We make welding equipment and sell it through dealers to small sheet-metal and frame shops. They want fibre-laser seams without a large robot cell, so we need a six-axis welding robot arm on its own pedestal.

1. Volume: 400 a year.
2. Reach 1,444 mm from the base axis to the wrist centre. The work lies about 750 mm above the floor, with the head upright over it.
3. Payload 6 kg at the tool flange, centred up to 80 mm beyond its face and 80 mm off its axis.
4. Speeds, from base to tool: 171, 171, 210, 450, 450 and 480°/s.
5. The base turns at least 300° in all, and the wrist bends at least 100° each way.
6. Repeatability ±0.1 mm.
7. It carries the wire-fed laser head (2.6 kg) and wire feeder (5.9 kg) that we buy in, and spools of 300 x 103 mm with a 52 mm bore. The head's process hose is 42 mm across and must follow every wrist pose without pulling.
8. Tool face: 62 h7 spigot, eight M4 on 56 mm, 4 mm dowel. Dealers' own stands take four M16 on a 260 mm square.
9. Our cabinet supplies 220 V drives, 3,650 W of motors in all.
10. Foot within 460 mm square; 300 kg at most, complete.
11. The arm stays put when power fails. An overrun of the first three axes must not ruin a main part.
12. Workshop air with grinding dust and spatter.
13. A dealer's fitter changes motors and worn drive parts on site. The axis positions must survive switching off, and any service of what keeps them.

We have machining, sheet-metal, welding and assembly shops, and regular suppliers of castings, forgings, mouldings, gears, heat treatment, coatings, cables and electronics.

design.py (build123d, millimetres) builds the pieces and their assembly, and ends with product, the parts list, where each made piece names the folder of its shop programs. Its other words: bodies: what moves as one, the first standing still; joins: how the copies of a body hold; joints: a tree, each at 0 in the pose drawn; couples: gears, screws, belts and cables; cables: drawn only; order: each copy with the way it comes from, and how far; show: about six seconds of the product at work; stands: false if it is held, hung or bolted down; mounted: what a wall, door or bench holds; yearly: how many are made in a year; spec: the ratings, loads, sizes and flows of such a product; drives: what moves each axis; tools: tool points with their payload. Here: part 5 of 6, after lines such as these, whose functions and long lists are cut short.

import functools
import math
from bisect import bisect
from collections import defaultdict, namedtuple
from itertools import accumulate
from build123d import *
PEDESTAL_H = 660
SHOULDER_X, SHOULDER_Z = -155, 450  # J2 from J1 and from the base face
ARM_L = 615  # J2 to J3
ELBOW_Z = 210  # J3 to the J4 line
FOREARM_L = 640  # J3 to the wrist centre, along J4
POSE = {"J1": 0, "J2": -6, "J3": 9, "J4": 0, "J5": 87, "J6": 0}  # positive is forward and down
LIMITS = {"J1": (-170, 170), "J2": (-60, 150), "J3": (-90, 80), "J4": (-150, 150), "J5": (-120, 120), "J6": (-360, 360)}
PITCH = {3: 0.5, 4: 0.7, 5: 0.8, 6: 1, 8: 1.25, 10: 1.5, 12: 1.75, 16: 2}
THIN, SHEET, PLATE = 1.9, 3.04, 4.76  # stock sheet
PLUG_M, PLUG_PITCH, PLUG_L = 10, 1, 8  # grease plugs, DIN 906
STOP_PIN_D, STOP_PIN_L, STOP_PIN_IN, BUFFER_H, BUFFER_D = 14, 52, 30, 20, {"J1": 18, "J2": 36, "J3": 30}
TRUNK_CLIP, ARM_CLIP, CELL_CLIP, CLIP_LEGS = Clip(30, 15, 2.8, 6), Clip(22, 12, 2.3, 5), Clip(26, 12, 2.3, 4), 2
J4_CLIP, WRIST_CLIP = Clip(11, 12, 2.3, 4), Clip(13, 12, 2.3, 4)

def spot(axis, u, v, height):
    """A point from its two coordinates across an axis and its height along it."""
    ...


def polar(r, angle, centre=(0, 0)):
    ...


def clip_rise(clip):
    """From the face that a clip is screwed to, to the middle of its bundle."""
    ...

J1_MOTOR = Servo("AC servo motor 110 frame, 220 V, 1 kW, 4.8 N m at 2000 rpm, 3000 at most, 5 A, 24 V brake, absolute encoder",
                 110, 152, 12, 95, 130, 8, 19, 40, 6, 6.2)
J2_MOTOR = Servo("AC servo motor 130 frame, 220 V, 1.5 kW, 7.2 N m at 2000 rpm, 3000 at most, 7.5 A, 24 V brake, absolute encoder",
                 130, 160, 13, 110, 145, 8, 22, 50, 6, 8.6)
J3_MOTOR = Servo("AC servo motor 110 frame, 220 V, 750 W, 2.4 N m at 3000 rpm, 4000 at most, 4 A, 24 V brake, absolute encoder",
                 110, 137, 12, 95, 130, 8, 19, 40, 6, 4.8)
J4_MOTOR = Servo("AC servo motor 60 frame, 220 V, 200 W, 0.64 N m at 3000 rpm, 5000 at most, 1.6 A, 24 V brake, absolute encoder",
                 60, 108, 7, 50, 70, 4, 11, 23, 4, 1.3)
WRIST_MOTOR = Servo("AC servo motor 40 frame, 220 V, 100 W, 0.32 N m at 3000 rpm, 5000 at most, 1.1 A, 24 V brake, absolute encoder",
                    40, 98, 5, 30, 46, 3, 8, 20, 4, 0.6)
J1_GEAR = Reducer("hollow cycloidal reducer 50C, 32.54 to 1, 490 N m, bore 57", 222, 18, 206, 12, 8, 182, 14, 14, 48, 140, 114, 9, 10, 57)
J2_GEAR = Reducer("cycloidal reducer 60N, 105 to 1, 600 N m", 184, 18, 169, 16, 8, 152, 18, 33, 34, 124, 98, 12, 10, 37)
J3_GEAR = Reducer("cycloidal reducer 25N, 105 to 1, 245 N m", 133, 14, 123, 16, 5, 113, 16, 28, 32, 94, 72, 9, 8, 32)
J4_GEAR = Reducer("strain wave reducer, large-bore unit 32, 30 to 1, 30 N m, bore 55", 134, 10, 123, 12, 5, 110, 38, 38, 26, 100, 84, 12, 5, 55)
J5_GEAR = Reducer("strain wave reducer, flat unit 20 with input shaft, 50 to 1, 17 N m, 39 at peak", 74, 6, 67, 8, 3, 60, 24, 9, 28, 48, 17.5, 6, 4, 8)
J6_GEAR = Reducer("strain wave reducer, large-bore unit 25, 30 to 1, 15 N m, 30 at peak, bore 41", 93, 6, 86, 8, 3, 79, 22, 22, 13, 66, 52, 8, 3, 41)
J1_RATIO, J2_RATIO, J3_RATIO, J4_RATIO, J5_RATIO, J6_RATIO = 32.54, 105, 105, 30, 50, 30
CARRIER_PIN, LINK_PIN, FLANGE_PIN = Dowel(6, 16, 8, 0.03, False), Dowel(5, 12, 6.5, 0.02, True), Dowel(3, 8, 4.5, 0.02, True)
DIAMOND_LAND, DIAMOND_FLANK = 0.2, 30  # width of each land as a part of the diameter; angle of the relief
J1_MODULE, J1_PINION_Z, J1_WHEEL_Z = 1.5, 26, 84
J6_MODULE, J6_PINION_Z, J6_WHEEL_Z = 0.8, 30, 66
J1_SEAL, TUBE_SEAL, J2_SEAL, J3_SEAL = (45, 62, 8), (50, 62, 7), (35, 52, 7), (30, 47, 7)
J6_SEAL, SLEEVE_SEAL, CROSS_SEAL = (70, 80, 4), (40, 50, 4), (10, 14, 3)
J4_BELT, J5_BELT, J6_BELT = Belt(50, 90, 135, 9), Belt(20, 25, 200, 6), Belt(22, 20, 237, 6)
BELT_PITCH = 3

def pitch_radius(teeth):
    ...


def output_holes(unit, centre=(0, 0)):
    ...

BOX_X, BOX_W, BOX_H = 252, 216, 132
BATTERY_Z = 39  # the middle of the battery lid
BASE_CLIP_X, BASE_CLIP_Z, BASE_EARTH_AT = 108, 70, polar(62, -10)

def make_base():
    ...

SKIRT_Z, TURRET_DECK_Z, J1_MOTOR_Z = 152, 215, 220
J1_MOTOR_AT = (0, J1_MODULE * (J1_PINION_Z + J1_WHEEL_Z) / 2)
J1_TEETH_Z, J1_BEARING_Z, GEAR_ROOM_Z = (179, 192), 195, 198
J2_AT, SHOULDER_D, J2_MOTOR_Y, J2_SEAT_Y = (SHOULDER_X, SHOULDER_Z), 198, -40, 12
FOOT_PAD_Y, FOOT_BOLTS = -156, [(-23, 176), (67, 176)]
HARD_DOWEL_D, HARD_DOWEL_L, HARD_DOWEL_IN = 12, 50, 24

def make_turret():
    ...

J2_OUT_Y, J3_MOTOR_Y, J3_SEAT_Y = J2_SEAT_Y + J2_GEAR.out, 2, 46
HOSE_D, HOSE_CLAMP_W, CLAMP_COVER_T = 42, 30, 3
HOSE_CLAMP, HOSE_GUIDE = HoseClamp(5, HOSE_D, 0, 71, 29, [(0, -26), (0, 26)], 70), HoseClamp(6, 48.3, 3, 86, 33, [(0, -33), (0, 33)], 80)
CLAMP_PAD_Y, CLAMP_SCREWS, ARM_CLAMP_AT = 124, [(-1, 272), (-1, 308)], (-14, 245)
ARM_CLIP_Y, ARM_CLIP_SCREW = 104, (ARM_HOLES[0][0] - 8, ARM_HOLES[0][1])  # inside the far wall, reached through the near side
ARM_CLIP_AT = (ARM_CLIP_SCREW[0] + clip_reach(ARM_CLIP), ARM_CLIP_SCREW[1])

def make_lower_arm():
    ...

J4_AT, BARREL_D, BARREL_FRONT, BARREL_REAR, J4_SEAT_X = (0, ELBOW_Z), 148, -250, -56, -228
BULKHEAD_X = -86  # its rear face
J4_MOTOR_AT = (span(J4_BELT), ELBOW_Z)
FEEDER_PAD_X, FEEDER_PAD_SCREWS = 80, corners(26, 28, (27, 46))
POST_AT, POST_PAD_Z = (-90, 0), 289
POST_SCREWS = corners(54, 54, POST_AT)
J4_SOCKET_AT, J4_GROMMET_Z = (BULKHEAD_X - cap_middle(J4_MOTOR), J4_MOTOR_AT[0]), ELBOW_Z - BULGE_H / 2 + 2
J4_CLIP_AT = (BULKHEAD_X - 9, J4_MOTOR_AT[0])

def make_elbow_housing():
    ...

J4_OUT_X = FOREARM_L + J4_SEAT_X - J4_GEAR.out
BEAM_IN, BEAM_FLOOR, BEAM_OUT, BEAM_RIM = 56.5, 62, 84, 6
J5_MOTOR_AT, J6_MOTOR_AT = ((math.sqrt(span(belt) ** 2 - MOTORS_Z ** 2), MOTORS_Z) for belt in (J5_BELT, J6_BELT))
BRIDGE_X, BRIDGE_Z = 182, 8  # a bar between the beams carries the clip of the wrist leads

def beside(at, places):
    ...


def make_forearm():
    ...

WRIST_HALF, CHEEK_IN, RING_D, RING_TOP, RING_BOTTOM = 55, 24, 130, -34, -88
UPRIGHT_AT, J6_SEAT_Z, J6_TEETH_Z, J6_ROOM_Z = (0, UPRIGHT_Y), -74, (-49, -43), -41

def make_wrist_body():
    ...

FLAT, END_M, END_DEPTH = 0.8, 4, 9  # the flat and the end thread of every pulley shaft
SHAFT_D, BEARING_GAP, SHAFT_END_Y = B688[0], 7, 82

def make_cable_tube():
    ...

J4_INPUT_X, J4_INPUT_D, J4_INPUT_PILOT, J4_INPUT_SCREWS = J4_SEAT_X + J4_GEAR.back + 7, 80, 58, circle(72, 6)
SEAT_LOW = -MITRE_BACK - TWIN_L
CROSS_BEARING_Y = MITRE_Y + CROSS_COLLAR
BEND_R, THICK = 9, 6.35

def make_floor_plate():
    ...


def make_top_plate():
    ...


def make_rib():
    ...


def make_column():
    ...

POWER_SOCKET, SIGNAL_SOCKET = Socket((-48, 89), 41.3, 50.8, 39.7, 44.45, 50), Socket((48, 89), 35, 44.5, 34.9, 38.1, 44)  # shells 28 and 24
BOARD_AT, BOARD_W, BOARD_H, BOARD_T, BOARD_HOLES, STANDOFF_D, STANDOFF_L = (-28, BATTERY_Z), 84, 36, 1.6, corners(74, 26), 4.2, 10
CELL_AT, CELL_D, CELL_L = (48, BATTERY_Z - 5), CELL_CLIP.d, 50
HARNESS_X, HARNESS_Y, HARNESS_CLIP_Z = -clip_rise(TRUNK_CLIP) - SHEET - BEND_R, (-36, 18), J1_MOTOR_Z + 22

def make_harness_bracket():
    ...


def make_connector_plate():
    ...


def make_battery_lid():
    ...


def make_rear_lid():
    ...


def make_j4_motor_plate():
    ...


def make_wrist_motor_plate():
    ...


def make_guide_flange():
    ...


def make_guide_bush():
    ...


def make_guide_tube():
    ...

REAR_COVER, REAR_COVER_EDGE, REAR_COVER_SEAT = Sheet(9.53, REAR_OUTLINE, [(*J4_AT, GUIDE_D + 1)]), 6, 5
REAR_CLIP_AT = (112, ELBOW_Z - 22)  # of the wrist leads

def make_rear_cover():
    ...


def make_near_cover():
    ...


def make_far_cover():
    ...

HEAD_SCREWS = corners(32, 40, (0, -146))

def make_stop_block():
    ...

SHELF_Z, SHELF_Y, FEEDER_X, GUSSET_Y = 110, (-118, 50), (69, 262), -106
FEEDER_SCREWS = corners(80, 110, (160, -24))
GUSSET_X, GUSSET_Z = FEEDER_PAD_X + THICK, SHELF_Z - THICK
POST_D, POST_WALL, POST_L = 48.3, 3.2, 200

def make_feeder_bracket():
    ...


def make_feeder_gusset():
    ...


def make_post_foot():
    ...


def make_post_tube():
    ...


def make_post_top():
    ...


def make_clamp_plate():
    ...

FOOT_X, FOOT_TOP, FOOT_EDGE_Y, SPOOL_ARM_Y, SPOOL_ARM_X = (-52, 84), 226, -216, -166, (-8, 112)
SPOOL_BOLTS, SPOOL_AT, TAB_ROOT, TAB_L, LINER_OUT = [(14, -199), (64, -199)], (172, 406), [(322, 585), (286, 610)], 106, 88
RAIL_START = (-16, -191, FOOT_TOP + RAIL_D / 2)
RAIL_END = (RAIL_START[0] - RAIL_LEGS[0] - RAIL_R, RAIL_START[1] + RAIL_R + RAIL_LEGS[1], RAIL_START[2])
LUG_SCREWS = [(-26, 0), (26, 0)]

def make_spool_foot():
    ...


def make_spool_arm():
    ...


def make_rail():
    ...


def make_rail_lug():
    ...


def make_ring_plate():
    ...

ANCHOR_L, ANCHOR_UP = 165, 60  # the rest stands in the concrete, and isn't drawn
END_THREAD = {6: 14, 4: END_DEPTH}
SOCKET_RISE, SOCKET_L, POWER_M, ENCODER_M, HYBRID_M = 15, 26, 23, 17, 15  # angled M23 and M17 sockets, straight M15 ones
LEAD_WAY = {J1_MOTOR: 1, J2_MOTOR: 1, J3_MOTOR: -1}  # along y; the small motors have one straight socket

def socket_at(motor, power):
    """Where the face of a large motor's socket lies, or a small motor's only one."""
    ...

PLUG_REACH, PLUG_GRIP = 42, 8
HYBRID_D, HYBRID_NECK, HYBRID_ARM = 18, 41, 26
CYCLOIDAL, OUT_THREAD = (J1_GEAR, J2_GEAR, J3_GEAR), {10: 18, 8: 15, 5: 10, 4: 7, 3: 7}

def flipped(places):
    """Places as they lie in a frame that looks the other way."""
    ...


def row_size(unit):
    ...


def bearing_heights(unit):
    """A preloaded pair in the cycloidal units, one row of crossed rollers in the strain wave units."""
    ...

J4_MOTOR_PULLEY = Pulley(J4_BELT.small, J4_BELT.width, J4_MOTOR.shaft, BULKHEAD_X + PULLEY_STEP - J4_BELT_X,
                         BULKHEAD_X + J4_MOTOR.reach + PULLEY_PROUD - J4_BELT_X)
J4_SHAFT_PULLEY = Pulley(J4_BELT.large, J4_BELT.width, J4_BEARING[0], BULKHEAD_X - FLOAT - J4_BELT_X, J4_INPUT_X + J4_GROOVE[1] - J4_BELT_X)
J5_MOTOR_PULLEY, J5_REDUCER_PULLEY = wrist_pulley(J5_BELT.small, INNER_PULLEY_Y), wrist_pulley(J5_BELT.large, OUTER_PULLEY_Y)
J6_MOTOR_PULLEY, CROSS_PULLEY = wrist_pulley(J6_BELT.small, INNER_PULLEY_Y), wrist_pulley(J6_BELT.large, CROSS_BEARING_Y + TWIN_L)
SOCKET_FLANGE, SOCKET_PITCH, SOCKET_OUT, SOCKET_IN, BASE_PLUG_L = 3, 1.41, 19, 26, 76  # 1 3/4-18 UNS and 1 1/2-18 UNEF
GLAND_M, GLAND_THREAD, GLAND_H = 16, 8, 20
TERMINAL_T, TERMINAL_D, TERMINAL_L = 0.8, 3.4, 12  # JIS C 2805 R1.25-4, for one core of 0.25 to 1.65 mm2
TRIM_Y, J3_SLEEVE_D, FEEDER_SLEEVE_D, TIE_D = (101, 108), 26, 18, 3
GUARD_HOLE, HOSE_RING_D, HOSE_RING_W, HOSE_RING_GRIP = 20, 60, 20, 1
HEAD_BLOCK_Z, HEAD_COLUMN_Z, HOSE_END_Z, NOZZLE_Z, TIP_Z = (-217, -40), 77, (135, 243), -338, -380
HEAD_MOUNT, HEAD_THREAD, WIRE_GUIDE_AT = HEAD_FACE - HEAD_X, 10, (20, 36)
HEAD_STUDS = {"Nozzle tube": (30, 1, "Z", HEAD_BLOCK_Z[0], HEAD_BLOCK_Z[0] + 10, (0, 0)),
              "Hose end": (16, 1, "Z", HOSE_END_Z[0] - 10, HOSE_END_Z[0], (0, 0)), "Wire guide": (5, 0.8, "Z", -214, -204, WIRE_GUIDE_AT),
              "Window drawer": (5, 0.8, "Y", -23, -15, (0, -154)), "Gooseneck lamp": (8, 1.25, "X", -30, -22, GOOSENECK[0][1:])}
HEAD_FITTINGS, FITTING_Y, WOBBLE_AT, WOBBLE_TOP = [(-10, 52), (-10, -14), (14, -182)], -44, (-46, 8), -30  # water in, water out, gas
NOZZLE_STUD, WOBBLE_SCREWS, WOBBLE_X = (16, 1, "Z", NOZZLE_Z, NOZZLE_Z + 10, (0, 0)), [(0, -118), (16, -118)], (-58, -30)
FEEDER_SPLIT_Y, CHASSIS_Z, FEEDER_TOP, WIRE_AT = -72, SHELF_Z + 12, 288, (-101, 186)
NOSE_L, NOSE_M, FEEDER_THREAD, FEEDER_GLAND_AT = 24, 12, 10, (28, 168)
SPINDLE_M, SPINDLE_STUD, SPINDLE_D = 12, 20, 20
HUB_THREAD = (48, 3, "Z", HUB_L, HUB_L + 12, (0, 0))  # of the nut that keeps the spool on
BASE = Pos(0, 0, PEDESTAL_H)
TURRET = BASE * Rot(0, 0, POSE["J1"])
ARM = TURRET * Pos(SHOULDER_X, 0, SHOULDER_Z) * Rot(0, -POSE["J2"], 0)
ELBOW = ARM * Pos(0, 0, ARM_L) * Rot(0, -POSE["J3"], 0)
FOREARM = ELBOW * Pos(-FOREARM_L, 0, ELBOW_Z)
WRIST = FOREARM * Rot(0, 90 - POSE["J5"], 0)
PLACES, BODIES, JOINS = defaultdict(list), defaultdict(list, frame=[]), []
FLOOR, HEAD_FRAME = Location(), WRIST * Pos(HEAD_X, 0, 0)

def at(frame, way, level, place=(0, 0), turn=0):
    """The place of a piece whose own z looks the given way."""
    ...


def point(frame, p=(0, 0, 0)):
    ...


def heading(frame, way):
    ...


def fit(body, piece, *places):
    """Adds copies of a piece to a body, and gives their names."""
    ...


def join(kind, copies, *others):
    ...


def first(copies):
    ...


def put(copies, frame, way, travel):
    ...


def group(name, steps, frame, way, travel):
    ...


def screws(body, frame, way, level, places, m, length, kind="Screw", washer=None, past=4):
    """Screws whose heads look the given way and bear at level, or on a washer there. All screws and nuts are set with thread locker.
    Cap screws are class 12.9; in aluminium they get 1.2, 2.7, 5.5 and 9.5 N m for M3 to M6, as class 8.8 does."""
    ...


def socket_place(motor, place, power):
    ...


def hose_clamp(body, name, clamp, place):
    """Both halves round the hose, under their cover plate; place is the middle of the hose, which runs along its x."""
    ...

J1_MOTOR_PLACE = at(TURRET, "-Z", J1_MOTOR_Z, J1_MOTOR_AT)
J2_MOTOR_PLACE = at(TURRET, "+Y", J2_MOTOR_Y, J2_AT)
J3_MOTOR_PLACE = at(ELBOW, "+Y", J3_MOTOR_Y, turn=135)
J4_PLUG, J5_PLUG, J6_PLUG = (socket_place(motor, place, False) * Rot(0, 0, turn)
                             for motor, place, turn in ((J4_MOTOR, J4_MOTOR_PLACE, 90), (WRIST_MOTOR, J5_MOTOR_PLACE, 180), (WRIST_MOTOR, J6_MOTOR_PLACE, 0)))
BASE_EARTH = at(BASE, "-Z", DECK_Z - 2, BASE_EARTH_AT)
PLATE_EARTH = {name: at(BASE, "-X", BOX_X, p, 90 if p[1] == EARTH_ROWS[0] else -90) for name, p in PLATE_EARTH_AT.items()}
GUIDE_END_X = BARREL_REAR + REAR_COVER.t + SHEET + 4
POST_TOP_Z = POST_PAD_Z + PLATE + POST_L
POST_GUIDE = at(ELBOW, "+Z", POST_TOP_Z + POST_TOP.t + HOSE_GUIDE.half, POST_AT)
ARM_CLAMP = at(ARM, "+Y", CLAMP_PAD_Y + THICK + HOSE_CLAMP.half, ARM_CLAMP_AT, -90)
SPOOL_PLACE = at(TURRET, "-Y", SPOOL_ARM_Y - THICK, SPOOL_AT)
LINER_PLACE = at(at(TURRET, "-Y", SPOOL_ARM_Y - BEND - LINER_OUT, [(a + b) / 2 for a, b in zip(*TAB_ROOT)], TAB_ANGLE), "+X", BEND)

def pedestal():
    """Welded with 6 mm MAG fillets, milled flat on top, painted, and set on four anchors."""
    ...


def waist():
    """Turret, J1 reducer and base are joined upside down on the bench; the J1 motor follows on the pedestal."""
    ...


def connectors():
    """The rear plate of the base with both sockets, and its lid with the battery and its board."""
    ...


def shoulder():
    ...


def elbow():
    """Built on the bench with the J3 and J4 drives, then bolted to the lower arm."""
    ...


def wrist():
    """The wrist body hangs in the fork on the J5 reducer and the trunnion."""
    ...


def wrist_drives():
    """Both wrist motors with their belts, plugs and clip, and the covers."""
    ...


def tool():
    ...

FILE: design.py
def wire_feed():
    """Feeder, hose post, arm clamp and spool arm; the brackets are MAG welded before they are coated."""
    bracket = fit("elbow", "Feeder bracket", at(ELBOW, "+X", FEEDER_PAD_X))
    steps = group("feeder bracket",
                  first(bracket) + put(join("weld", fit("elbow", "Feeder gusset", at(ELBOW, "-Y", GUSSET_Y)), bracket), ELBOW, "-Z", 20), ELBOW, "+X", 20)
    steps += screws("elbow", ELBOW, "+X", GUSSET_X, FEEDER_PAD_SCREWS, 6, 20)
    case = fit("elbow", "Feeder case", ELBOW)
    noses = fit("elbow", "Feeder nose", *(at(ELBOW, way, x, WIRE_AT) for way, x in zip(("-X", "+X"), FEEDER_X)))
    feeder = first(case + noses + fit("elbow", "Feeder chassis", ELBOW) + join("snap", fit("elbow", "Feeder latch", ELBOW), case))
    feeder += put(fit("elbow", "Cable gland", at(ELBOW, "-X", FEEDER_X[0], FEEDER_GLAND_AT)), ELBOW, "-X", 15)
    steps += group("feeder", feeder, ELBOW, "+Z", 20) + screws("elbow", ELBOW, "-Z", GUSSET_Z, FEEDER_SCREWS, 6, 25)
    foot, tube, top = (fit("elbow", piece, at(ELBOW, "+Z", z, POST_AT))
                       for piece, z in (("Post foot", POST_PAD_Z), ("Post tube", POST_PAD_Z + PLATE), ("Post top", POST_TOP_Z)))
    steps += group("hose post", first(foot) + put(join("weld", tube, foot, top), ELBOW, "+Z", 20) + put(top, ELBOW, "+Z", 20), ELBOW, "+Z", 20)
    steps += screws("elbow", ELBOW, "+Z", POST_PAD_Z + PLATE, POST_SCREWS, 5, 16, past=POST_L + 20)
    steps += hose_clamp("elbow", "Hose guide", HOSE_GUIDE, POST_GUIDE)
    steps += put(fit("elbow", "Hose ring", at(POST_GUIDE, "-X", -HOSE_CLAMP_W / 2)), POST_GUIDE, "-X", 20)
    steps += put(fit("lower arm", "Clamp plate", at(ARM, "-Y", CLAMP_PAD_Y + THICK)), ARM, "+Y", 15)
    steps += screws("lower arm", ARM, "+Y", CLAMP_PAD_Y + THICK, CLAMP_SCREWS, 6, 16)
    steps += hose_clamp("lower arm", "Hose clamp", HOSE_CLAMP, ARM_CLAMP)
    foot = fit("turret", "Spool foot", at(TURRET, "-Y", FOOT_PAD_Y))
    rail = fit("turret", "Rail", TURRET * Pos(*RAIL_START))
    lug_at = RAIL_END[::2]
    lug = fit("turret", "Rail lug", at(TURRET, "-Y", RAIL_END[1] + THICK, lug_at))
    frame = first(foot) + put(join("weld", rail, foot, lug), TURRET, "+Z", 20) + put(lug, TURRET, "+Y", 20)
    steps += group("rail", frame, TURRET, "-Y", 20) + screws("turret", TURRET, "-Y", FOOT_PAD_Y - THICK, FOOT_BOLTS, 8, 16)
    outer = RAIL_END[1] + 2 * THICK
    steps += put(fit("turret", "Ring plate", at(TURRET, "-Y", outer, lug_at)), TURRET, "+Y", 15)
    steps += screws("turret", TURRET, "+Y", outer, beside(lug_at, LUG_SCREWS), 5, 12)
    arm = first(fit("turret", "Spool arm", at(TURRET, "-Y", SPOOL_ARM_Y)))
    arm += put(fit("turret", "Spool spindle", SPOOL_PLACE) + fit("spool hub", "Spool hub", SPOOL_PLACE), TURRET, "-Y", 30)
    arm += put(fit("spool hub", "Spool nut", SPOOL_PLACE), TURRET, "-Y", 20)
    arm += put(fit("turret", "Nut M12", at(TURRET, "+Y", SPOOL_ARM_Y, SPOOL_AT)), TURRET, "+Y", 20)
    arm += put(fit("turret", "Liner fitting", LINER_PLACE), LINER_PLACE, "+Z", 20)
    arm += put(fit("turret", "Thin nut M10", at(LINER_PLACE, "-Z", -THICK)), LINER_PLACE, "-Z", 12)
    steps += group("spool arm", arm, TURRET, "+Z", 20) + screws("turret", TURRET, "+Z", FOOT_TOP + THICK, SPOOL_BOLTS, 8, 20)
    return steps + put(fit("turret", "Nut M8", *(at(TURRET, "-Z", FOOT_TOP - THICK, p) for p in SPOOL_BOLTS)), TURRET, "-Z", 15)


ORDER = pedestal() + waist() + connectors() + shoulder() + elbow() + wrist() + wrist_drives() + tool() + wire_feed()


# ---------------------------------------------------------------- cables and hoses
FRAMES = {"frame": BASE, "turret": TURRET, "lower arm": ARM, "elbow": ELBOW, "forearm": FOREARM, "flange": HEAD_FRAME}
ON_FLOOR = -PEDESTAL_H


def via(body, *points):
    return [(body, (FRAMES[body] * Pos(*p)).position) for p in points]


def into(body, place, height, approach=12):
    """The last two points of a cable that ends on a face."""
    return [(body, (place * Pos(0, 0, z)).position) for z in (height + approach, height)]


def through_clamp(body, place, beyond=0):
    """The hose runs straight through a clamp, and through what lies beyond it."""
    half = HOSE_CLAMP_W / 2
    return [(body, (place * Pos(0, 0, z)).position) for z in (half + 11, half, -half - beyond, -half - beyond - 11)]


def tangents(way):
    steps = [(b[1] - a[1]).normalized() for a, b in zip(way, way[1:])]
    return [steps[0], *((a + b).normalized() for a, b in zip(steps, steps[1:])), steps[-1]]


def lane(way, r, angle):
    """One cable's place in a bundle that follows the way."""
    normal, out = Vector(0, 0, 1), []
    for (body, p), t in zip(way, tangents(way)):
        normal = (normal - t * normal.dot(t)).normalized()
        u, v = polar(r, angle)
        out.append((body, p + normal * u + t.cross(normal) * v))
    return out


def cable(d, way, finish="black rubber"):
    return {"d": d, "finish": finish, "through": [[body, [round(v, 1) for v in p], [round(v, 3) for v in t]] for (body, p), t in zip(way, tangents(way))]}


def from_socket(socket, r, angle):
    """A cable leaves the back of a base socket."""
    y, z = polar(r, angle, socket.at)
    return via("frame", (SOCKET_BACK_X, y, z), (SOCKET_BACK_X - 10, y, z))


def to_motor(body, motor, place, power=False):
    return into(body, socket_place(motor, place, power), PLUG_REACH - PLUG_GRIP, 8)


def to_plug(body, place):
    return into(body, at(place, "+X", 0, (0, HYBRID_NECK)), HYBRID_ARM, 5)


def to_terminal(place):
    return into("frame", at(place, "+X", 0, (0, TERMINAL_D / 2)), TERMINAL_L, 3)


def to_plate_earth(name):
    """A wire comes across behind the near socket, turns toward the connector plate, and bends into its lug."""
    lug = PLATE_EARTH[name]
    bend = [(lug * Pos(u, 0, v)).position for u, v in (polar(WIRE_BEND, a, (TERMINAL_L + 3, TERMINAL_D / 2 + WIRE_BEND)) for a in (0, -30, -60))]
    turn = [bend[0] + Vector(*polar(WIRE_BEND, a, (-8, -WIRE_BEND))) for a in (170, 145, 120, 90)]
    return [("frame", p) for p in turn + bend] + to_terminal(lug)


WIRE_BEND = 12
SOCKET_BACK_X, TRUNK_Z, ARM_RUN_Y = BOX_X + PLATE - SOCKET_IN, BASE_CLIP_Z - clip_rise(TRUNK_CLIP), ARM_CLIP_Y - clip_rise(ARM_CLIP)
# The harness is clipped under and over J1, inside the lower arm, under and behind the elbow and in the forearm, and hangs in a loop at J2 and J3.
# Between its clips it has 0.84 m to twist in at J1, with a slack turn under the deck, and 0.62 m at J4: about 200 and 240 degrees a metre.
# Every lead is high-torsion PUR robot cable with wrapped screens, rated for 360 degrees a metre each way or more, such as SAB RT 123 D.
SLACK_R, SLACK_Z = 108, 26
SLACK_TURN = via("frame", (66, -16, 44), (46, -60, 30), (16, -96, SLACK_Z), *((*polar(SLACK_R, a), SLACK_Z) for a in range(255, 80, -25)),
                 (10, 107, SLACK_Z), (44, 78, SLACK_Z), (46, 42, SLACK_Z), (32, 20, 29))
IN_TUBE = via("frame", (13, 6, 43), (0, 0, 74), (0, 0, 150)) + via("turret", (0, 0, HARNESS_CLIP_Z - 14))
UP_J1 = (via("frame", *((BASE_CLIP_X + x, 0, TRUNK_Z) for x in (16, 0, -12))) + SLACK_TURN + IN_TUBE
         + via("turret", (0, 0, HARNESS_CLIP_Z), (0, 0, HARNESS_CLIP_Z + 10)))
J2_LOOP = via("turret", (12, -2, 320), (42, 28, 405), (25, 125, 432), (-45, 205, 465)) + via("lower arm", (45, 205, 95))
THROUGH_ARM = J2_LOOP + via("lower arm", (34, 160, 140), (34, 109, 176), (44, 90, 208),
                            *((ARM_CLIP_AT[0], ARM_RUN_Y, ARM_CLIP_AT[1] + z) for z in (-12, 0, 12)), (56, 89, 335), (58, 116, 398))
J3_LOOP = (via("lower arm", (72, 152, 428), (125, 172, 428), (195, 125, 405), (245, 20, 380))
           + via("elbow", (178, -70, -232), (124, -98, -203), (76, -106, -169), (38, -106, -134)))
TO_ELBOW = via("lower arm", (66, 165, 445), (78, 185, 530)) + via("elbow", (45, 170, 15))
TO_J4 = (via("elbow", (-15, 140, 85), (-48, 104, 135), *((J4_CLIP_AT[0] + x, J4_CLIP_AT[1], J4_GROMMET_Z - clip_rise(J4_CLIP)) for x in (14, 0, -12)))
         + to_plug("elbow", J4_PLUG))
REAR_RUN_X = BARREL_REAR + REAR_COVER.t + clip_rise(WRIST_CLIP)
THROUGH_J4 = (via("elbow", (8, 142, 90), (-29, 118, 146), *((REAR_RUN_X, REAR_CLIP_AT[0], REAR_CLIP_AT[1] + z) for z in (-14, 0, 14)),
                  (-31, 103, 232), (-11, 79, 246), (8, 50, 238), (12, 24, 222), (-2, 6, 212), *((GUIDE_END_X + x, 0, ELBOW_Z) for x in (18, 6, -14, -110)))
              + via("forearm", (J4_OUT_X, 0, 0), *((BRIDGE_X + x, 0, BRIDGE_Z - clip_rise(WRIST_CLIP)) for x in (40, 8, -8))))
TO_J5, TO_J6 = (via("forearm", (156, 7 * side, -3), (145, 23 * side, -11), (158, 39 * side, -19), (190, 36 * side, -20)) + to_plug("forearm", plug)
                for side, plug in ((1, J5_PLUG), (-1, J6_PLUG)))
TO_FEEDER = via("elbow", (-11, 46, 111), (-3, 37, 139), (19, 30, 160), (FEEDER_X[0] - GLAND_H - 4, *FEEDER_GLAND_AT))
# Each lead: its diameter, its place on the back of its socket, and its lanes (radius, angle) in the trunk and in the lower arm.
Lead = namedtuple("Lead", "d socket place trunk arm", defaults=[None])
LEADS = {"J1": Lead(11, POWER_SOCKET, (12, 0), (9.5, 324)), "J1 encoder": Lead(6, SIGNAL_SOCKET, (10, 0), (12, 279)),
         "J2": Lead(12, POWER_SOCKET, (12, 75), (8.5, 46)), "J2 encoder": Lead(6, SIGNAL_SOCKET, (10, 60), (12, 189)),
         "J3": Lead(10, POWER_SOCKET, (12, 145), (4, 167), (6, 166)), "J3 encoder": Lead(6, SIGNAL_SOCKET, (10, 120), (12, 218), (8, 237)),
         "J4": Lead(6, POWER_SOCKET, (13, 200), (6.5, 263), (8, 50)), "J4 encoder": Lead(5, SIGNAL_SOCKET, (10, 180), (8.5, 106), (3.5, 274)),
         "J5": Lead(6, POWER_SOCKET, (13, 235), (12, 160), (8, 95)), "J5 encoder": Lead(5, SIGNAL_SOCKET, (10, 240), (12.5, 4), (8.5, 279)),
         "J6": Lead(6, POWER_SOCKET, (13, 270), (12, 131), (8, 319)), "J6 encoder": Lead(5, SIGNAL_SOCKET, (10, 300), (12.5, 89), (2.5, 37)),
         "feeder": Lead(6, POWER_SOCKET, (0, 0), (12, 247), (8, 5))}
POWER_LANE, ENCODER_LANE = (2.5, 0), (3, 180)  # of a small motor's pair


def harness(name, beyond_arm, *rest):
    """A lead from its socket through J1, through the lower arm if it goes so far, and on."""
    lead = LEADS[name]
    way = from_socket(lead.socket, *lead.place) + lane(UP_J1, *lead.trunk) + (lane(THROUGH_ARM + beyond_arm, *lead.arm) if lead.arm else [])
    return cable(lead.d, way + [p for part in rest for p in part])


MOTOR_CABLES = [
    harness("J1", [], via("turret", (22, -22, 298), (56, -28, 322)), to_motor("turret", J1_MOTOR, J1_MOTOR_PLACE, True)),
    harness("J1 encoder", [], via("turret", (26, -14, 305), (48, -14, 348)), to_motor("turret", J1_MOTOR, J1_MOTOR_PLACE)),
    harness("J2", [], via("turret", (-12, -52, 300), (-48, -122, 322)), to_motor("turret", J2_MOTOR, J2_MOTOR_PLACE, True)),
    harness("J2 encoder", [], via("turret", (-26, -45, 305), (-62, -150, 312)), to_motor("turret", J2_MOTOR, J2_MOTOR_PLACE)),
    harness("J3", J3_LOOP, to_motor("elbow", J3_MOTOR, J3_MOTOR_PLACE, True)),
    harness("J3 encoder", J3_LOOP, to_motor("elbow", J3_MOTOR, J3_MOTOR_PLACE)),
    harness("J4", TO_ELBOW, lane(TO_J4, *POWER_LANE)),
    harness("J4 encoder", TO_ELBOW, lane(TO_J4, *ENCODER_LANE)),
    harness("J5", TO_ELBOW, lane(THROUGH_J4, 3.5, 302), lane(TO_J5, *POWER_LANE)),
    harness("J5 encoder", TO_ELBOW, lane(THROUGH_J4, 4, 212), lane(TO_J5, *ENCODER_LANE)),
    harness("J6", TO_ELBOW, lane(THROUGH_J4, 3.5, 122), lane(TO_J6, *POWER_LANE)),
    harness("J6 encoder", TO_ELBOW, lane(THROUGH_J4, 4, 32), lane(TO_J6, *ENCODER_LANE)),
    harness("feeder", TO_ELBOW, via("elbow", (22, 130, 80), (-4, 74, 88)), TO_FEEDER,
            into("elbow", at(ELBOW, "-X", FEEDER_X[0], FEEDER_GLAND_AT), -FEEDER_THREAD, GLAND_H + 4)),
]
SLEEVES = [cable(TRUNK_CLIP.d + 2, IN_TUBE, "black plastic"),  # braided, against chafing in the J1 tube
           cable(J3_SLEEVE_D, J3_LOOP[2:], "black plastic"),  # corrugated, round both J3 leads
           cable(FEEDER_SLEEVE_D, TO_FEEDER, "black plastic")]  # and round the feeder's lead at its gland
CABLE_TIES = [cable(TIE_D, [(body, Plane(origin=p, z_dir=t).from_local_coords((*polar((J3_SLEEVE_D + TIE_D) / 2, a), 0))) for a in range(0, 361, 30)], "white plastic")
              for (body, p), t in (list(zip(J3_LOOP, tangents(J3_LOOP)))[k] for k in (-4, -2, -1))]  # round that sleeve
BOARD_X, PLUG_X = BOX_X + 2 * PLATE - STANDOFF_L - BOARD_T, BOX_X + PLATE + SOCKET_OUT + BASE_PLUG_L
BATTERY_CABLES = [
    cable(3, via("frame", (BOX_X + PLATE - clip_rise(CELL_CLIP), CELL_AT[0] - CELL_L / 2, CELL_AT[1]),
                 (239, 17, CELL_AT[1]), (226, 8, 37), (233, -2, BATTERY_Z), (BOARD_X, -2, BATTERY_Z)), "red plastic"),
    # with 0.2 m of slack, to draw the lid out
    cable(4, via("frame", (BOARD_X, -46, 44), (231, -46, 44), (205, -72, 34), (175, -60, 22), (178, -5, 20), (176, 55, 24), (180, 76, 60), (198, 56, 86))
          + from_socket(SIGNAL_SOCKET, 0, 0)[::-1], "grey plastic"),
]
EARTH_CORES = {"J1": 2.5, "J2": 3, "J3": 2.2, "J4": 1.5, "J5": 1.5, "J6": 1.5}  # over their insulation; each leaves its jacket behind the socket
EARTH_WIRES = [
    *(cable(d, from_socket(POWER_SOCKET, *LEADS[name].place)[1:] + to_plate_earth(name), "#7fae2c plastic") for name, d in EARTH_CORES.items()),
    cable(3, from_socket(POWER_SOCKET, 18, 36) + via("frame", (212, -28, 99), (210, -17, 97)) + to_plate_earth("socket"), "#7fae2c plastic"),
    cable(3, from_socket(POWER_SOCKET, 17, 315) + via("frame", (180, -16, 74), (130, -5, 75), (105, -6, 77)) + to_terminal(BASE_EARTH), "#7fae2c plastic"),
]
HOSE_RIM_Z = 169  # the head's lines leave the underside of its hose end
HEAD_LINES = [
    *(cable(6, via("flange", (x0, y0, HOSE_RIM_Z), (x0, y0 - 2, 150), (x0, -62, z + 62), (x, -72, z + 18), (x, FITTING_Y - 8, z), (x, FITTING_Y, z)),
            "#dfe3e6 plastic")
      for (x, z), (x0, y0) in zip(HEAD_FITTINGS, ((-8, -34), (-20, -29), (14, -32)))),
    cable(5, via("flange", (-34, WOBBLE_AT[1], HOSE_RIM_Z), (-36, WOBBLE_AT[1], 145), (*WOBBLE_AT, 40), (*WOBBLE_AT, WOBBLE_TOP)), "#dfe3e6 plastic"),
]
CABINET_CABLES = [
    cable(28, via("frame", (PLUG_X, *POWER_SOCKET.at), (PLUG_X + 15, *POWER_SOCKET.at), (490, -55, 5), (565, -60, -171), (533, -60, -324), (419, -60, -387),
                  (292, -50, -307), (245, 10, -190), (290, 120, -200), (400, 230, -420), (470, 330, ON_FLOOR + 40), (560, 470, ON_FLOOR + 14))),
    cable(24, via("frame", (PLUG_X, *SIGNAL_SOCKET.at), (PLUG_X + 15, *SIGNAL_SOCKET.at), (435, 100, 55), (462, 195, -40),
                  (530, 225, -170), (545, 255, -290), (520, 300, -460), (545, 365, ON_FLOOR + 45), (625, 480, ON_FLOOR + 12))),
]
# The arch from the post to the head is 990 long, and the wrist's farthest poses need 1240: they draw the rest through the guide from the loop
# behind the elbow, which has 540 to spare at any J3. The loop's weight draws it back until the ring on the hose meets the guide.
PROCESS_HOSE = cable(HOSE_D, via("frame", (500, 500, ON_FLOOR + HOSE_D / 2), (260, 420, ON_FLOOR + 50), (130, 280, -330), (0, 250, 20))
                     + via("turret", (-130, 215, 330))
                     + via("lower arm", (-20, 175, 70)) + through_clamp("lower arm", ARM_CLAMP * Rot(0, -90, 0))
                     + via("lower arm", (10, 170, 345), (70, 195, 395), (195, 240, 400))  # outside the loop of the J3 leads
                     + via("elbow", (340, 180, -275), (445, 115, -180), (408, 95, 112), (268, 90, 328), (150, 55, 460), (30, 12, 532))
                     + through_clamp("elbow", POST_GUIDE * Rot(0, 90, 0), HOSE_RING_W)
                     + via("elbow", (-225, 0, 548), (-335, 0, 600), (-490, 0, 735))
                     + via("flange", (150, 0, 565), (28, 0, 480)) + into("flange", HEAD_FRAME, HOSE_END_Z[1], 60))
LINER_BEND, LINER_LEAD = 60, 12  # out of the feeder's front nose: the wire's tightest bend, and the straight before it
LINER_TURN_AT = (FEEDER_X[0] - NOSE_L - LINER_LEAD, WIRE_AT[0] + LINER_BEND)
LINERS = [
    cable(6, into("turret", LINER_PLACE, 30, 25)[::-1]
          + via("turret", (400, -262, 694), (520, -262, 625), (595, -262, 470), (548, -255, 333), (430, -245, 300), (325, -210, 375), (310, -150, 480))
          + via("lower arm", (480, -125, 300)) + via("elbow", (400, -105, 20), (385, WIRE_AT[0], 140))
          + into("elbow", at(ELBOW, "+X", FEEDER_X[1], WIRE_AT), NOSE_L), "#d9d4c0 plastic"),
    cable(6, into("elbow", at(ELBOW, "-X", FEEDER_X[0], WIRE_AT), NOSE_L, LINER_LEAD)[::-1]
          + via("elbow", *((*polar(LINER_BEND, a, LINER_TURN_AT), WIRE_AT[1]) for a in range(260, 165, -10)))
          + via("elbow", *((x, y, WIRE_AT[1]) for x, y in ((-21, 0), (-12, 55), (-14, 110))))  # behind the barrel, under the wrist leads
          + via("elbow", (-48, 160, 192), (-110, 176, 200), (-300, 150, 235)) + via("forearm", (170, 110, 95))
          + via("flange", (130, 85, 178), (48, 55, 135), (30, 40, 0)) + via("flange", (*WIRE_GUIDE_AT, -170), (*WIRE_GUIDE_AT, -196)), "#e4e2da plastic"),
]


# ---------------------------------------------------------------- pieces, joints and drives
BLUE, YELLOW, ORANGE, BLACK = "#164fb0 paint", "#e3c01c paint", "#e8622c paint", "#141416 paint"
IRON, CAST_AL, AL, POM = "ductile iron", "aluminium A356", "aluminium 6061-T6", "acetal (POM)"
STEEL, C45, GEAR_STEEL, ALLOY = "mild steel S235", "steel C45", "case-hardening steel 16MnCr5", "alloy steel 42CrMo4"


def made(material, finish, *names):
    return {name: {"folder": name.lower().replace(" ", "_"), "material": material, "finish": finish} for name in names}


def bought(name, material, finish, grams, threads=(), **more):
    return {"bought": name, "material": material, "finish": finish, "grams": round(grams, 1), **({"threads": list(threads)} if threads else {}), **more}


def thread(male, m, start, end, pitch=None):
    return {"male": male, "d": m, "pitch": pitch or PITCH[m], "from": [round(v, 3) for v in start], "to": [round(v, 3) for v in end]}


def tapped_holes(m, places, start, end, axis="Z"):
    return [thread(False, m, spot(axis, *p, start), spot(axis, *p, end)) for p in places]


def stud_thread(male, m, pitch, axis, low, high, place):
    return thread(male, m, spot(axis, *place, low), spot(axis, *place, high), pitch)


def head_piece(name, material, finish, grams, *more):
    return {name: bought(HEAD_UNIT, material, finish, grams, [stud_thread(True, *HEAD_STUDS[name]), *more] if name in HEAD_STUDS else more)}


def motor_pieces(name, motor):
    def socket(m, power):
        x, y, z = socket_at(motor, power)
        return [thread(True, m, (x, y, z), (x, y - math.copysign(PLUG_GRIP + 2, y), z), 1)] * (motor in LEAD_WAY)

    x, y, z = socket_at(motor, False)
    signal = socket(ENCODER_M, False) or [thread(False, HYBRID_M, (x, y, z), (x - PLUG_GRIP - 1, y, z), 1)]
    grams, end = 1000 * motor.kg, tapped_holes(motor.end, [(0, 0)], motor.reach, motor.reach - END_THREAD[motor.end])
    return {f"{name} motor stator": bought(motor.name, "aluminium", BLACK, 0.55 * grams),
            f"{name} motor rotor": bought(motor.name, "steel", "ground steel", 0.2 * grams, end),
            f"{name} motor brake": bought(motor.name, "steel", BLACK, 0.2 * grams, socket(POWER_M, True)),
            f"{name} motor encoder": bought(motor.name, "aluminium", "#1d181c paint", 0.05 * grams, signal)}


def reducer_pieces(name, unit, grams, case_share=0.38):
    case, output = ("reducer case", "reducer carrier") if unit in CYCLOIDAL else ("circular spline", "flexspline")
    threads = tapped_holes(unit.out_screw, flipped(output_holes(unit)), unit.out, unit.out - OUT_THREAD[unit.out_screw])
    race = 0.025 * (unit.out_d + row_size(unit)) * row_size(unit) * (row_size(unit) + 2)
    rest = grams - race * len(bearing_heights(unit))
    return {f"{name} {case}": bought(unit.name, "steel", BLUE if unit in CYCLOIDAL else "blackened steel", case_share * rest),
            f"{name} {output}": bought(unit.name, "steel", "steel", (1 - case_share) * rest, threads),
            f"{name} main bearing": bought(unit.name, "bearing steel", "ground steel", race)}


def bearing_pieces(name, title, outer, inner):
    return {f"{name} {ring} ring": bought(title, "bearing steel", "ground steel", grams) for ring, grams in (("outer", outer), ("inner", inner))}


def seal_piece(size):
    return bought("rotary shaft seal {} x {} x {}, type A, nbr".format(*size), "rubber", "black rubber", (size[1] ** 2 - size[0] ** 2) * size[2] / 580)


def pulley_piece(pulley):
    grams = 0.0021 * ((2 * pitch_radius(pulley.teeth)) ** 2 - pulley.bore ** 2) * (pulley.width + 4)
    return bought(f"timing pulley 3GT, {pulley.teeth} teeth, {pulley.width} mm belt, bore {pulley.bore} with flat", "aluminium", "aluminium", grams)


def connector_pieces(name, s, kind, socket_grams, plug_grams):
    male, female = thread(True, s.thread, (0, 0, SOCKET_OUT), (0, 0, SOCKET_OUT - 12), SOCKET_PITCH), thread(False, s.thread, (0, 0, -10), (0, 0, 0), SOCKET_PITCH)
    return {name + " socket": bought("round panel socket MIL-DTL-5015, " + kind, "aluminium", "nickel", socket_grams, [male]),
            name + " plug": bought("round cable plug MIL-DTL-5015, " + kind, "aluminium", "nickel", plug_grams, [female])}


def clip_piece(clip, grams):
    return bought(f"rubber-lined retaining clip DIN 3016, {clip.d} x {clip.w}, long legs, M{clip.screw}", "steel", "zinc steel", grams)


def belt_piece(belt):
    return bought(f"timing belt 3GT, pitch 3 mm, {belt.width} wide, endless, {belt.teeth * BELT_PITCH} long, {belt.teeth} teeth",
                  "rubber", "black rubber", belt.teeth * belt.width / 150, flexible=True)


STANDARDS = {"Screw": "ISO4762", "Button screw": "ISO7380", "Set screw": "ISO4026",
             "Washer": "ISO7089", "Nut": "ISO4032", "Thin nut": "ISO4035", "Dowel": "ISO2338", "O-ring": "ORING"}
HEAD_UNIT, FEEDER_UNIT = "fibre laser welding head, 2 kW, QBH, wobble mirror, wire guide, 24 V 3 W lamp", "four-roll wire feeder, 24 V, 80 W, wire 0.8 to 1.6"
SPOOL_UNIT = "wire spool holder with friction brake, for spools 300 x 103, bore 52"
PIECES = {
    **made(IRON, BLUE, "Base", "Turret", "Lower arm"),
    **made(CAST_AL, BLUE, "Elbow housing", "Forearm", "Wrist body"),
    **made(AL, BLUE, "Rear cover", "Near cover", "Far cover"),
    **made(STEEL, BLACK, "Floor plate", "Column", "Rib", "Top plate"),
    **made(STEEL, BLUE, "Connector plate", "Battery lid", "Rear lid", "Stop block"),
    **made(STEEL, "zinc steel", "Harness bracket", "J4 motor plate", "Wrist motor plate", "Guide tube", "Guide flange"),
    **made(POM, "white plastic", "Guide bush"),
    **made(STEEL, YELLOW, "Feeder bracket", "Feeder gusset", "Post foot", "Post tube", "Post top", "Clamp plate", "Spool foot", "Rail", "Rail lug"),
    **made(STEEL, ORANGE, "Spool arm"),
    **made(STEEL, "#33372a paint", "Ring plate"),
    **made(AL, "aluminium", "Cable tube", "Flange plate", "Head plate", "Head web"),
    **made(C45, "blackened steel", "Pinion cap", "J4 shaft", "Trunnion", "Cross shaft", "Bearing seat", "Short spacer", "Clamp ring"),
    **made(GEAR_STEEL, "ground steel", "J1 pinion", "Pinion shaft"),
    **made(ALLOY, "blackened steel", "Ring gear", "Tool flange", "Stop pin"),
    **made(ALLOY, "ground steel", "Seal sleeve"),
    **made("FR4", "green plastic", "Battery board"),
    **motor_pieces("J1", J1_MOTOR), **motor_pieces("J2", J2_MOTOR), **motor_pieces("J3", J3_MOTOR),
        **motor_pieces("J4", J4_MOTOR), **motor_pieces("Wrist", WRIST_MOTOR),
    **reducer_pieces("J1", J1_GEAR, 13000), **reducer_pieces("J2", J2_GEAR, 8900), **reducer_pieces("J3", J3_GEAR, 3800),
        **reducer_pieces("J4", J4_GEAR, 2300), **reducer_pieces("J5", J5_GEAR, 550), **reducer_pieces("J6", J6_GEAR, 850, 0.57),
    "J1 centre gear": bought(J1_GEAR.name, "steel", "steel", 1550),
    "J2 input gear": bought(J2_GEAR.name, "steel", "ground steel", 230),
    "J3 input gear": bought(J3_GEAR.name, "steel", "ground steel", 135),
    "J4 wave generator": bought(J4_GEAR.name, "steel", "steel", 520, tapped_holes(3, J4_INPUT_SCREWS, J4_SEAT_X - J4_INPUT_X, J4_SEAT_X - J4_INPUT_X + 6.5)),
    "J5 wave generator": bought(J5_GEAR.name, "steel", "steel", 105,
                                tapped_holes(END_M, [(0, 0)], BEAM_FLOOR - SHAFT_END_Y, BEAM_FLOOR - SHAFT_END_Y + END_DEPTH)),
    "J6 wave generator": bought(J6_GEAR.name, "steel", "steel", 210),
    "Mitre gear": bought("mitre gear, module 1, 16 teeth, hardened and ground, bore 6 H7 with pin hole", "steel", "blackened steel", 8.5),
    "Cross pin": bought("slotted spring pin ISO 8752 2 x 12, heavy duty, 2.82 kN", "spring steel", "blackened steel", 0.2),
    "Hardened dowel": bought(f"hardened dowel pin {HARD_DOWEL_D} m6 x {HARD_DOWEL_L}, steel, ISO 8734", "hardened steel, 60 HRC", "ground steel", 44.4),
    **{f"Diamond pin {pin.d}x{pin.length}": bought(
        f"diamond locating pin, straight, hardened, shank {pin.d} m6, head {pin.d - pin.play:g} with lands of {DIAMOND_LAND * pin.d:g}, {pin.length} long",
        "hardened steel, 60 HRC", "ground steel", 0.005 * pin.d ** 2 * pin.length) for pin in (CARRIER_PIN, LINK_PIN, FLANGE_PIN)},
    "Circlip": bought("shaft circlip DIN 471 60 x 2, groove 57 x 2.15", "spring steel", "blackened steel", 13.3, flexible=True),
    **bearing_pieces("J1 bearing", "thin section bearing 65 x 85 x 10, radial", 62, 64),
    **bearing_pieces("J4 bearing", "thin section bearing 60 x 78 x 10, radial, 11.4 kN, greased for life, sealed on both sides (2RZ, low friction)", 52, 53),
    **bearing_pieces("J5 bearing", "thin section bearing 40 x 52 x 7, radial, 3.4 kN, sealed on both sides (2RS)", 15, 17),
    # On the upright shaft both rings are pressed, so the open bearings are of the wide clearance class.
    **bearing_pieces("Bearing 688", "ball bearing 688, 8 x 16 x 5, open, radial clearance MC5 (0.013 to 0.020)", 2.2, 1.8),
    **bearing_pieces("Sealed bearing 688", "ball bearing 688-2RS, 8 x 16 x 5, greased for life, sealed on both sides", 2.2, 1.8),
    "Cross shaft seal": bought("rotary shaft seal {} x {} x {}, type G without spring, nbr, to 10 m/s".format(*CROSS_SEAL), "rubber", "black rubber", 0.5),
    "J1 seal": seal_piece(J1_SEAL), "Tube seal": seal_piece(TUBE_SEAL),
        "J2 seal": seal_piece(J2_SEAL), "J3 seal": seal_piece(J3_SEAL), "J6 seal": seal_piece(J6_SEAL), "Sleeve seal": seal_piece(SLEEVE_SEAL),

    "Cheek cap": bought("sealing end cap 26 x 4, nbr on steel", "rubber", "black rubber", 3),
    "Zero plug": bought("rubber plug with a head of 7, for a hole of 4", "rubber", "black rubber", 0.2),
    "J4 motor pulley": pulley_piece(J4_MOTOR_PULLEY), "J4 shaft pulley": pulley_piece(J4_SHAFT_PULLEY),
        "J5 motor pulley": pulley_piece(J5_MOTOR_PULLEY), "J5 reducer pulley": pulley_piece(J5_REDUCER_PULLEY),
    "J6 motor pulley": pulley_piece(J6_MOTOR_PULLEY), "Cross shaft pulley": pulley_piece(CROSS_PULLEY),
    "J4 belt": belt_piece(J4_BELT), "J5 belt": belt_piece(J5_BELT), "J6 belt": belt_piece(J6_BELT),
    "Power plug": bought("servo power plug M23, keyed, 6 poles, 28 A", "zinc", "nickel", 70, [thread(False, POWER_M, (0, 0, -PLUG_GRIP), (0, 0, 0), 1)]),
    "Encoder plug": bought("servo encoder plug M17, keyed, 9 poles", "zinc", "nickel", 40, [thread(False, ENCODER_M, (0, 0, -PLUG_GRIP), (0, 0, 0), 1)]),
    "Hybrid plug": bought("angled servo plug M15 for a motor and brake lead and a screened encoder lead, keyed, 15 poles, IP67", "zinc",
                          "black plastic", 35, [thread(True, HYBRID_M, (0, 0, 0), (0, 0, -PLUG_GRIP), 1)]),
    **connector_pieces("Base", POWER_SOCKET, "shell 28, keyed, 37 poles, 500 V, 13 A", 110, 190),
    **connector_pieces("Signal", SIGNAL_SOCKET, "shell 24, keyed, 24 poles, 200 V, 13 A", 80, 140),
    "Earth terminal": bought("bare crimp ring lug JIS C 2805 R1.25-4, M4, 0.25 to 1.65 mm2", "copper", "tin", 0.7),
    "Cable gland": bought("cable gland M16 x 1.5 for 5 to 10 mm", "PA6", "black plastic", 8, [thread(True, GLAND_M, (0, 0, 0), (0, 0, -GLAND_THREAD), 1.5)]),
    "Cable guard": bought(f"split grommet for a bore of 50, with a hole of {GUARD_HOLE}", "rubber", "black rubber", 31),
    "Plug grommet": bought("split grommet for a bore of 54, with a hole of 18 off centre", "rubber", "black rubber", 26),
    "Window trim": bought("edge trim strip 12 x 2, epdm, cut to length", "rubber", "black rubber", 5),
    "Trunk clip": clip_piece(TRUNK_CLIP, 21), "Arm clip": clip_piece(ARM_CLIP, 11), "Battery clip": clip_piece(CELL_CLIP, 12),
    "J4 lead clip": clip_piece(J4_CLIP, 6), "Wrist lead clip": clip_piece(WRIST_CLIP, 7),
    "Battery": bought("primary lithium encoder battery ER26500, not rechargeable, 3.6 V, 8.5 Ah, with fuse, lead and plug", "steel", "#5b3f9c plastic", 55),
    "Standoff": {"bought": "STANDOFF M3x10"},
    **{joint + " buffer": bought(f"polyurethane sleeve {STOP_PIN_D - 0.5} x {d} x {BUFFER_H}, 90 Shore A", "rubber", "black rubber",
                                 (d ** 2 - STOP_PIN_D ** 2) * BUFFER_H / 1060) for joint, d in BUFFER_D.items()},
    "Grease plug": bought("taper screw plug DIN906 M10x1, steel, hexagon socket 5", "steel", "blackened steel",
                          3.9, [thread(True, PLUG_M, (0, 0, 0), (0, 0, -PLUG_L), PLUG_PITCH)]),
    "Anchor rod": bought(f"threaded anchor rod M16 x {ANCHOR_L} for injection mortar, zinc steel, {ANCHOR_UP} of it above the floor", "steel", "zinc steel",
                         80, [thread(True, 16, (0, 0, 0), (0, 0, -ANCHOR_UP))]),  # weighed from the floor up
    "Anchor washer": bought("heavy washer DIN 7349 M16, 40 x 6", "steel", "zinc steel", 48),
    "Bonded seal": bought("bonded seal M6, 6.7 x 10 x 1, nitrile in a steel ring", "steel", "zinc steel", 0.3),
    "Large washer": bought("large or penny washer ISO7093 M4, 12 x 1, zinc steel", "steel", "zinc steel", 0.8),
    "Hose clamp half": bought("half of a pipe clamp DIN 3015, group 5, for 42 mm", "PP", "black plastic", 29),
    "Hose guide half": bought("half of a hose clamp DIN 3015, group 6, for 48.3 mm, smooth bore with rounded mouths", "PA6", "black plastic", 45),
    **{name + " cover": bought(f"cover plate DIN 3015, group {clamp.group}", "steel", "blackened steel", 0.68 * clamp.length)
       for name, clamp in (("Hose clamp", HOSE_CLAMP), ("Hose guide", HOSE_GUIDE))},
    "Hose ring": bought("split stop ring that clamps on a hose of 42, 60 x 20, with its two screws", "PA6", "black plastic", 30),
    **head_piece("Head body", "aluminium", "aluminium", 1750, *(stud_thread(False, *size) for size in HEAD_STUDS.values()),
                 *tapped_holes(5, HEAD_SCREWS, HEAD_MOUNT, HEAD_MOUNT - HEAD_THREAD, "X"),
                 *tapped_holes(4, WOBBLE_SCREWS, WOBBLE_X[1], WOBBLE_X[1] + HEAD_THREAD, "X")),
    **head_piece("Window drawer", "aluminium", "black paint", 20),
    **head_piece("Nozzle tube", "aluminium", "aluminium", 210, stud_thread(False, *NOZZLE_STUD)),
    **head_piece("Nozzle", "copper", "copper", 60, stud_thread(True, *NOZZLE_STUD)),
    **head_piece("Wire guide", "copper", "copper", 20),
    **head_piece("Wobble motor", "aluminium", "#a8322c paint", 180),
    **head_piece("Hose end", "PA6", "black plastic", 260),
    **head_piece("Gooseneck lamp", "PA6", "white plastic", 90),
    "Feeder chassis": bought(FEEDER_UNIT, "aluminium", "#e6cdb4 paint", 1100),
    "Feeder case": bought(FEEDER_UNIT, "steel", "#e2603c paint", 4700, [
        *tapped_holes(6, FEEDER_SCREWS, CHASSIS_Z, CHASSIS_Z + FEEDER_THREAD),
            stud_thread(False, GLAND_M, 1.5, "X", FEEDER_X[0], FEEDER_X[0] + FEEDER_THREAD, FEEDER_GLAND_AT),
        *tapped_holes(NOSE_M, [WIRE_AT], FEEDER_X[0], FEEDER_X[0] + FEEDER_THREAD, "X"),
            *tapped_holes(NOSE_M, [WIRE_AT], FEEDER_X[1], FEEDER_X[1] - FEEDER_THREAD, "X")]),
    "Feeder latch": bought(FEEDER_UNIT, "PA6", "black plastic", 10),
    "Feeder nose": bought(FEEDER_UNIT, "PA6", "black plastic", 20, [thread(True, NOSE_M, (0, 0, 0), (0, 0, 1 - FEEDER_THREAD))]),
    "Spool spindle": bought(SPOOL_UNIT, "steel", "zinc steel", 385, [thread(True, SPINDLE_M, (0, 0, 0), (0, 0, -SPINDLE_STUD))]),
    "Spool hub": bought(SPOOL_UNIT, "PA6", "black plastic", 290, [stud_thread(True, *HUB_THREAD)]),
    "Spool nut": bought(SPOOL_UNIT, "PA6", "black plastic", 55, [stud_thread(False, *HUB_THREAD)]),
    "Liner fitting": bought("bulkhead fitting M10 for a wire liner of 6", "brass", "brass", 30, [thread(True, 10, (0, 0, 0), (0, 0, -12))]),
    **{name: {"bought": f"{STANDARDS[kind]} {size}"} for name in PLACES for kind, _, size in [name.rpartition(" ")] if kind in STANDARDS},
}


def hinge(name, on, moves, frame, way, level=0, place=(0, 0), **more):
    """An axis of the robot has its limits as range, measured from the pose."""
    reach = {"range": [limit - POSE[name] for limit in LIMITS[name]]} if name in LIMITS else {}
    return {"name": name, "type": "hinge", "on": on, "moves": moves, "at": point(frame, spot(way, *place, level)), "axis": heading(frame, way), **reach, **more}


def spins(body, on, *where, **more):
    return hinge(body, on, body, *where, **more)


def mesh(follows, drive, ratio, a, b, **more):
    return {"follows": follows, "drive": drive, "ratio": ratio, "between": [a, b], **more}


def belted(follows, drive, a, b, belt):
    return {"follows": follows, "drive": drive, "between": [a, b], "belt": belt}


def drive(joint, motor, rated, peak, speed, copy=1, **more):
    return {"joint": joint, "by": [f"{motor} motor stator-{copy}", f"{motor} motor rotor-{copy}"],
            "rated": rated, "peak": peak, "speed": speed, "brake": True, **more}


JOINTS = [
    hinge("J1", "frame", "turret", BASE, "+Z", SKIRT_Z),
    hinge("J2", "turret", "lower arm", ARM, "-Y", J2_SEAT_Y),
    hinge("J3", "lower arm", "elbow", ELBOW, "-Y", J3_SEAT_Y),
    hinge("J4", "elbow", "forearm", ELBOW, "-X", J4_SEAT_X, J4_AT),
    hinge("J5", "forearm", "wrist", FOREARM, "-Y"),
    hinge("J6", "wrist", "flange", WRIST, "-Z", RING_BOTTOM),
    spins("J1 centre gear", "turret", TURRET, "+Z", J1_TEETH_Z[0]),
    spins("J1 rotor", "turret", TURRET, "+Z", J1_MOTOR_Z, J1_MOTOR_AT),
    spins("J2 rotor", "turret", TURRET, "-Y", J2_MOTOR_Y, J2_AT),
    spins("J3 rotor", "elbow", ELBOW, "-Y", J3_MOTOR_Y),
    spins("J4 shaft", "elbow", ELBOW, "-X", BULKHEAD_X, J4_AT),
    spins("J4 rotor", "elbow", ELBOW, "-X", BULKHEAD_X, J4_MOTOR_AT),
    spins("J5 input", "forearm", FOREARM, "-Y", -BEAM_FLOOR),
    spins("J5 rotor", "forearm", FOREARM, "-Y", -BEAM_FLOOR, J5_MOTOR_AT),
    spins("J6 input", "wrist", WRIST, "-Z", J6_TEETH_Z[0]),
    spins("J6 upright shaft", "wrist", WRIST, "-Z", SEAT_LOW, UPRIGHT_AT),
    spins("J6 cross shaft", "wrist", WRIST, "+Y", CROSS_BEARING_Y),
    spins("J6 rotor", "forearm", FOREARM, "+Y", BEAM_FLOOR, J6_MOTOR_AT),
    spins("spool hub", "turret", SPOOL_PLACE, "+Z", holds_by=["Spool spindle-1", "Spool hub-1"]),
]
COUPLES = [
    mesh("J1 centre gear", "J1", -J1_RATIO, "J1 centre gear-1", "J1 reducer carrier-1", unit=True),
    mesh("J1 rotor", "J1 centre gear", -J1_WHEEL_Z / J1_PINION_Z, "J1 pinion-1", "J1 centre gear-1"),
    mesh("J2 rotor", "J2", J2_RATIO, "J2 input gear-1", "J2 reducer carrier-1", unit=True),
    mesh("J3 rotor", "J3", -J3_RATIO, "J3 input gear-1", "J3 reducer carrier-1", unit=True),
    mesh("J4 shaft", "J4", -J4_RATIO, "J4 wave generator-1", "J4 flexspline-1", unit=True),
    belted("J4 rotor", "J4 shaft", "J4 motor pulley-1", "J4 shaft pulley-1", "J4 belt-1"),
    mesh("J5 input", "J5", -J5_RATIO, "J5 wave generator-1", "J5 flexspline-1", unit=True),
    belted("J5 rotor", "J5 input", "J5 motor pulley-1", "J5 reducer pulley-1", "J5 belt-1"),
    mesh("J6 input", "J6", -J6_RATIO, "J6 wave generator-1", "J6 flexspline-1", unit=True),
    mesh("J6 upright shaft", "J6 input", -J6_WHEEL_Z / J6_PINION_Z, "Pinion shaft-1", "Ring gear-1"),
    mesh("J6 cross shaft", "J6 upright shaft", -1, "Mitre gear-2", "Mitre gear-1"),
    # The cross shaft lies in the wrist, so this belt also runs when J5 turns: the controller corrects J6 by a 66th of J5
    belted("J6 rotor", "J6 cross shaft", "J6 motor pulley-1", "Cross shaft pulley-1", "J6 belt-1"),
]


def aim(x, y, z, roll=0, spin=0):
    """Joint values that set the wrist centre at a point, with the head plumb; roll tilts it along the seam."""
    reach, rise, forearm = math.hypot(x, y) + SHOULDER_X, z - PEDESTAL_H - SHOULDER_Z, math.hypot(FOREARM_L, ELBOW_Z)
    far = math.hypot(reach, rise)
    j2 = math.degrees(math.atan2(reach, rise) - math.acos((ARM_L ** 2 + far ** 2 - forearm ** 2) / (2 * ARM_L * far)))
    j3 = 90 - math.degrees(math.acos((ARM_L ** 2 + forearm ** 2 - far ** 2) / (2 * ARM_L * forearm)) - math.atan2(ELBOW_Z, FOREARM_L))
    angles = {"J1": math.degrees(math.atan2(-y, -x)), "J2": j2, "J3": j3, "J4": roll, "J5": 90 - j2 - j3, "J6": spin}
    return {joint: round(angle - POSE[joint], 1) for joint, angle in angles.items()}


SEAM_Z = 1130  # the wrist centre while the nozzle runs over work on the table
SHOW = [
    {"move": aim(-760, 200, SEAM_Z + 150, -20, -20), "seconds": 1.1},
    {"move": aim(-760, 200, SEAM_Z, -20, -20), "seconds": 0.4},
    *({"move": aim(-760, y, SEAM_Z, -20, -20), "seconds": 0.5, "steady": True} for y in (0, -200, -400)),
    {"move": aim(-560, -620, SEAM_Z, 20, 25), "seconds": 0.8},
    {"move": {"J1": 35, "J2": 15, "J3": -55, "J4": 135, "J5": -40, "J6": 0}, "seconds": 1.3},
    {"move": dict.fromkeys(POSE, 0), "seconds": 1.2},
]

if __name__ == "__main__":
    assembly = Compound(children=[
        PLACES["Base"][0] * make_base(),  # Base-1
        PLACES["Turret"][0] * make_turret(),  # Turret-1
        PLACES["Lower arm"][0] * make_lower_arm(),  # Lower arm-1
        PLACES["Elbow housing"][0] * make_elbow_housing(),  # Elbow housing-1
        PLACES["Forearm"][0] * make_forearm(),  # Forearm-1
        PLACES["Wrist body"][0] * make_wrist_body(),  # Wrist body-1
        PLACES["Rear cover"][0] * make_rear_cover(),  # Rear cover-1
        PLACES["Near cover"][0] * make_near_cover(),  # Near cover-1
        PLACES["Far cover"][0] * make_far_cover(),  # Far cover-1
        PLACES["Floor plate"][0] * make_floor_plate(),  # Floor plate-1
        PLACES["Column"][0] * make_column(),  # Column-1
        *[place * make_rib() for place in PLACES["Rib"]],  # Rib
        PLACES["Top plate"][0] * make_top_plate(),  # Top plate-1
        PLACES["Connector plate"][0] * make_connector_plate(),  # Connector plate-1
        PLACES["Battery lid"][0] * make_battery_lid(),  # Battery lid-1
        PLACES["Rear lid"][0] * make_rear_lid(),  # Rear lid-1
        PLACES["Stop block"][0] * make_stop_block(),  # Stop block-1
        PLACES["Harness bracket"][0] * make_harness_bracket(),  # Harness bracket-1
        PLACES["J4 motor plate"][0] * make_j4_motor_plate(),  # J4 motor plate-1
        *[place * make_wrist_motor_plate() for place in PLACES["Wrist motor plate"]],  # Wrist motor plate
        PLACES["Guide tube"][0] * make_guide_tube(),  # Guide tube-1
        PLACES["Guide flange"][0] * make_guide_flange(),  # Guide flange-1
        PLACES["Guide bush"][0] * make_guide_bush(),  # Guide bush-1
        PLACES["Feeder bracket"][0] * make_feeder_bracket(),  # Feeder bracket-1
        PLACES["Feeder gusset"][0] * make_feeder_gusset(),  # Feeder gusset-1
        PLACES["Post foot"][0] * make_post_foot(),  # Post foot-1
        PLACES["Post tube"][0] * make_post_tube(),  # Post tube-1
        PLACES["Post top"][0] * make_post_top(),  # Post top-1
        PLACES["Clamp plate"][0] * make_clamp_plate(),  # Clamp plate-1
        PLACES["Spool foot"][0] * make_spool_foot(),  # Spool foot-1
        PLACES["Rail"][0] * make_rail(),  # Rail-1
        PLACES["Rail lug"][0] * make_rail_lug(),  # Rail lug-1
        PLACES["Spool arm"][0] * make_spool_arm(),  # Spool arm-1
        PLACES["Ring plate"][0] * make_ring_plate(),  # Ring plate-1
        PLACES["Cable tube"][0] * make_cable_tube(),  # Cable tube-1
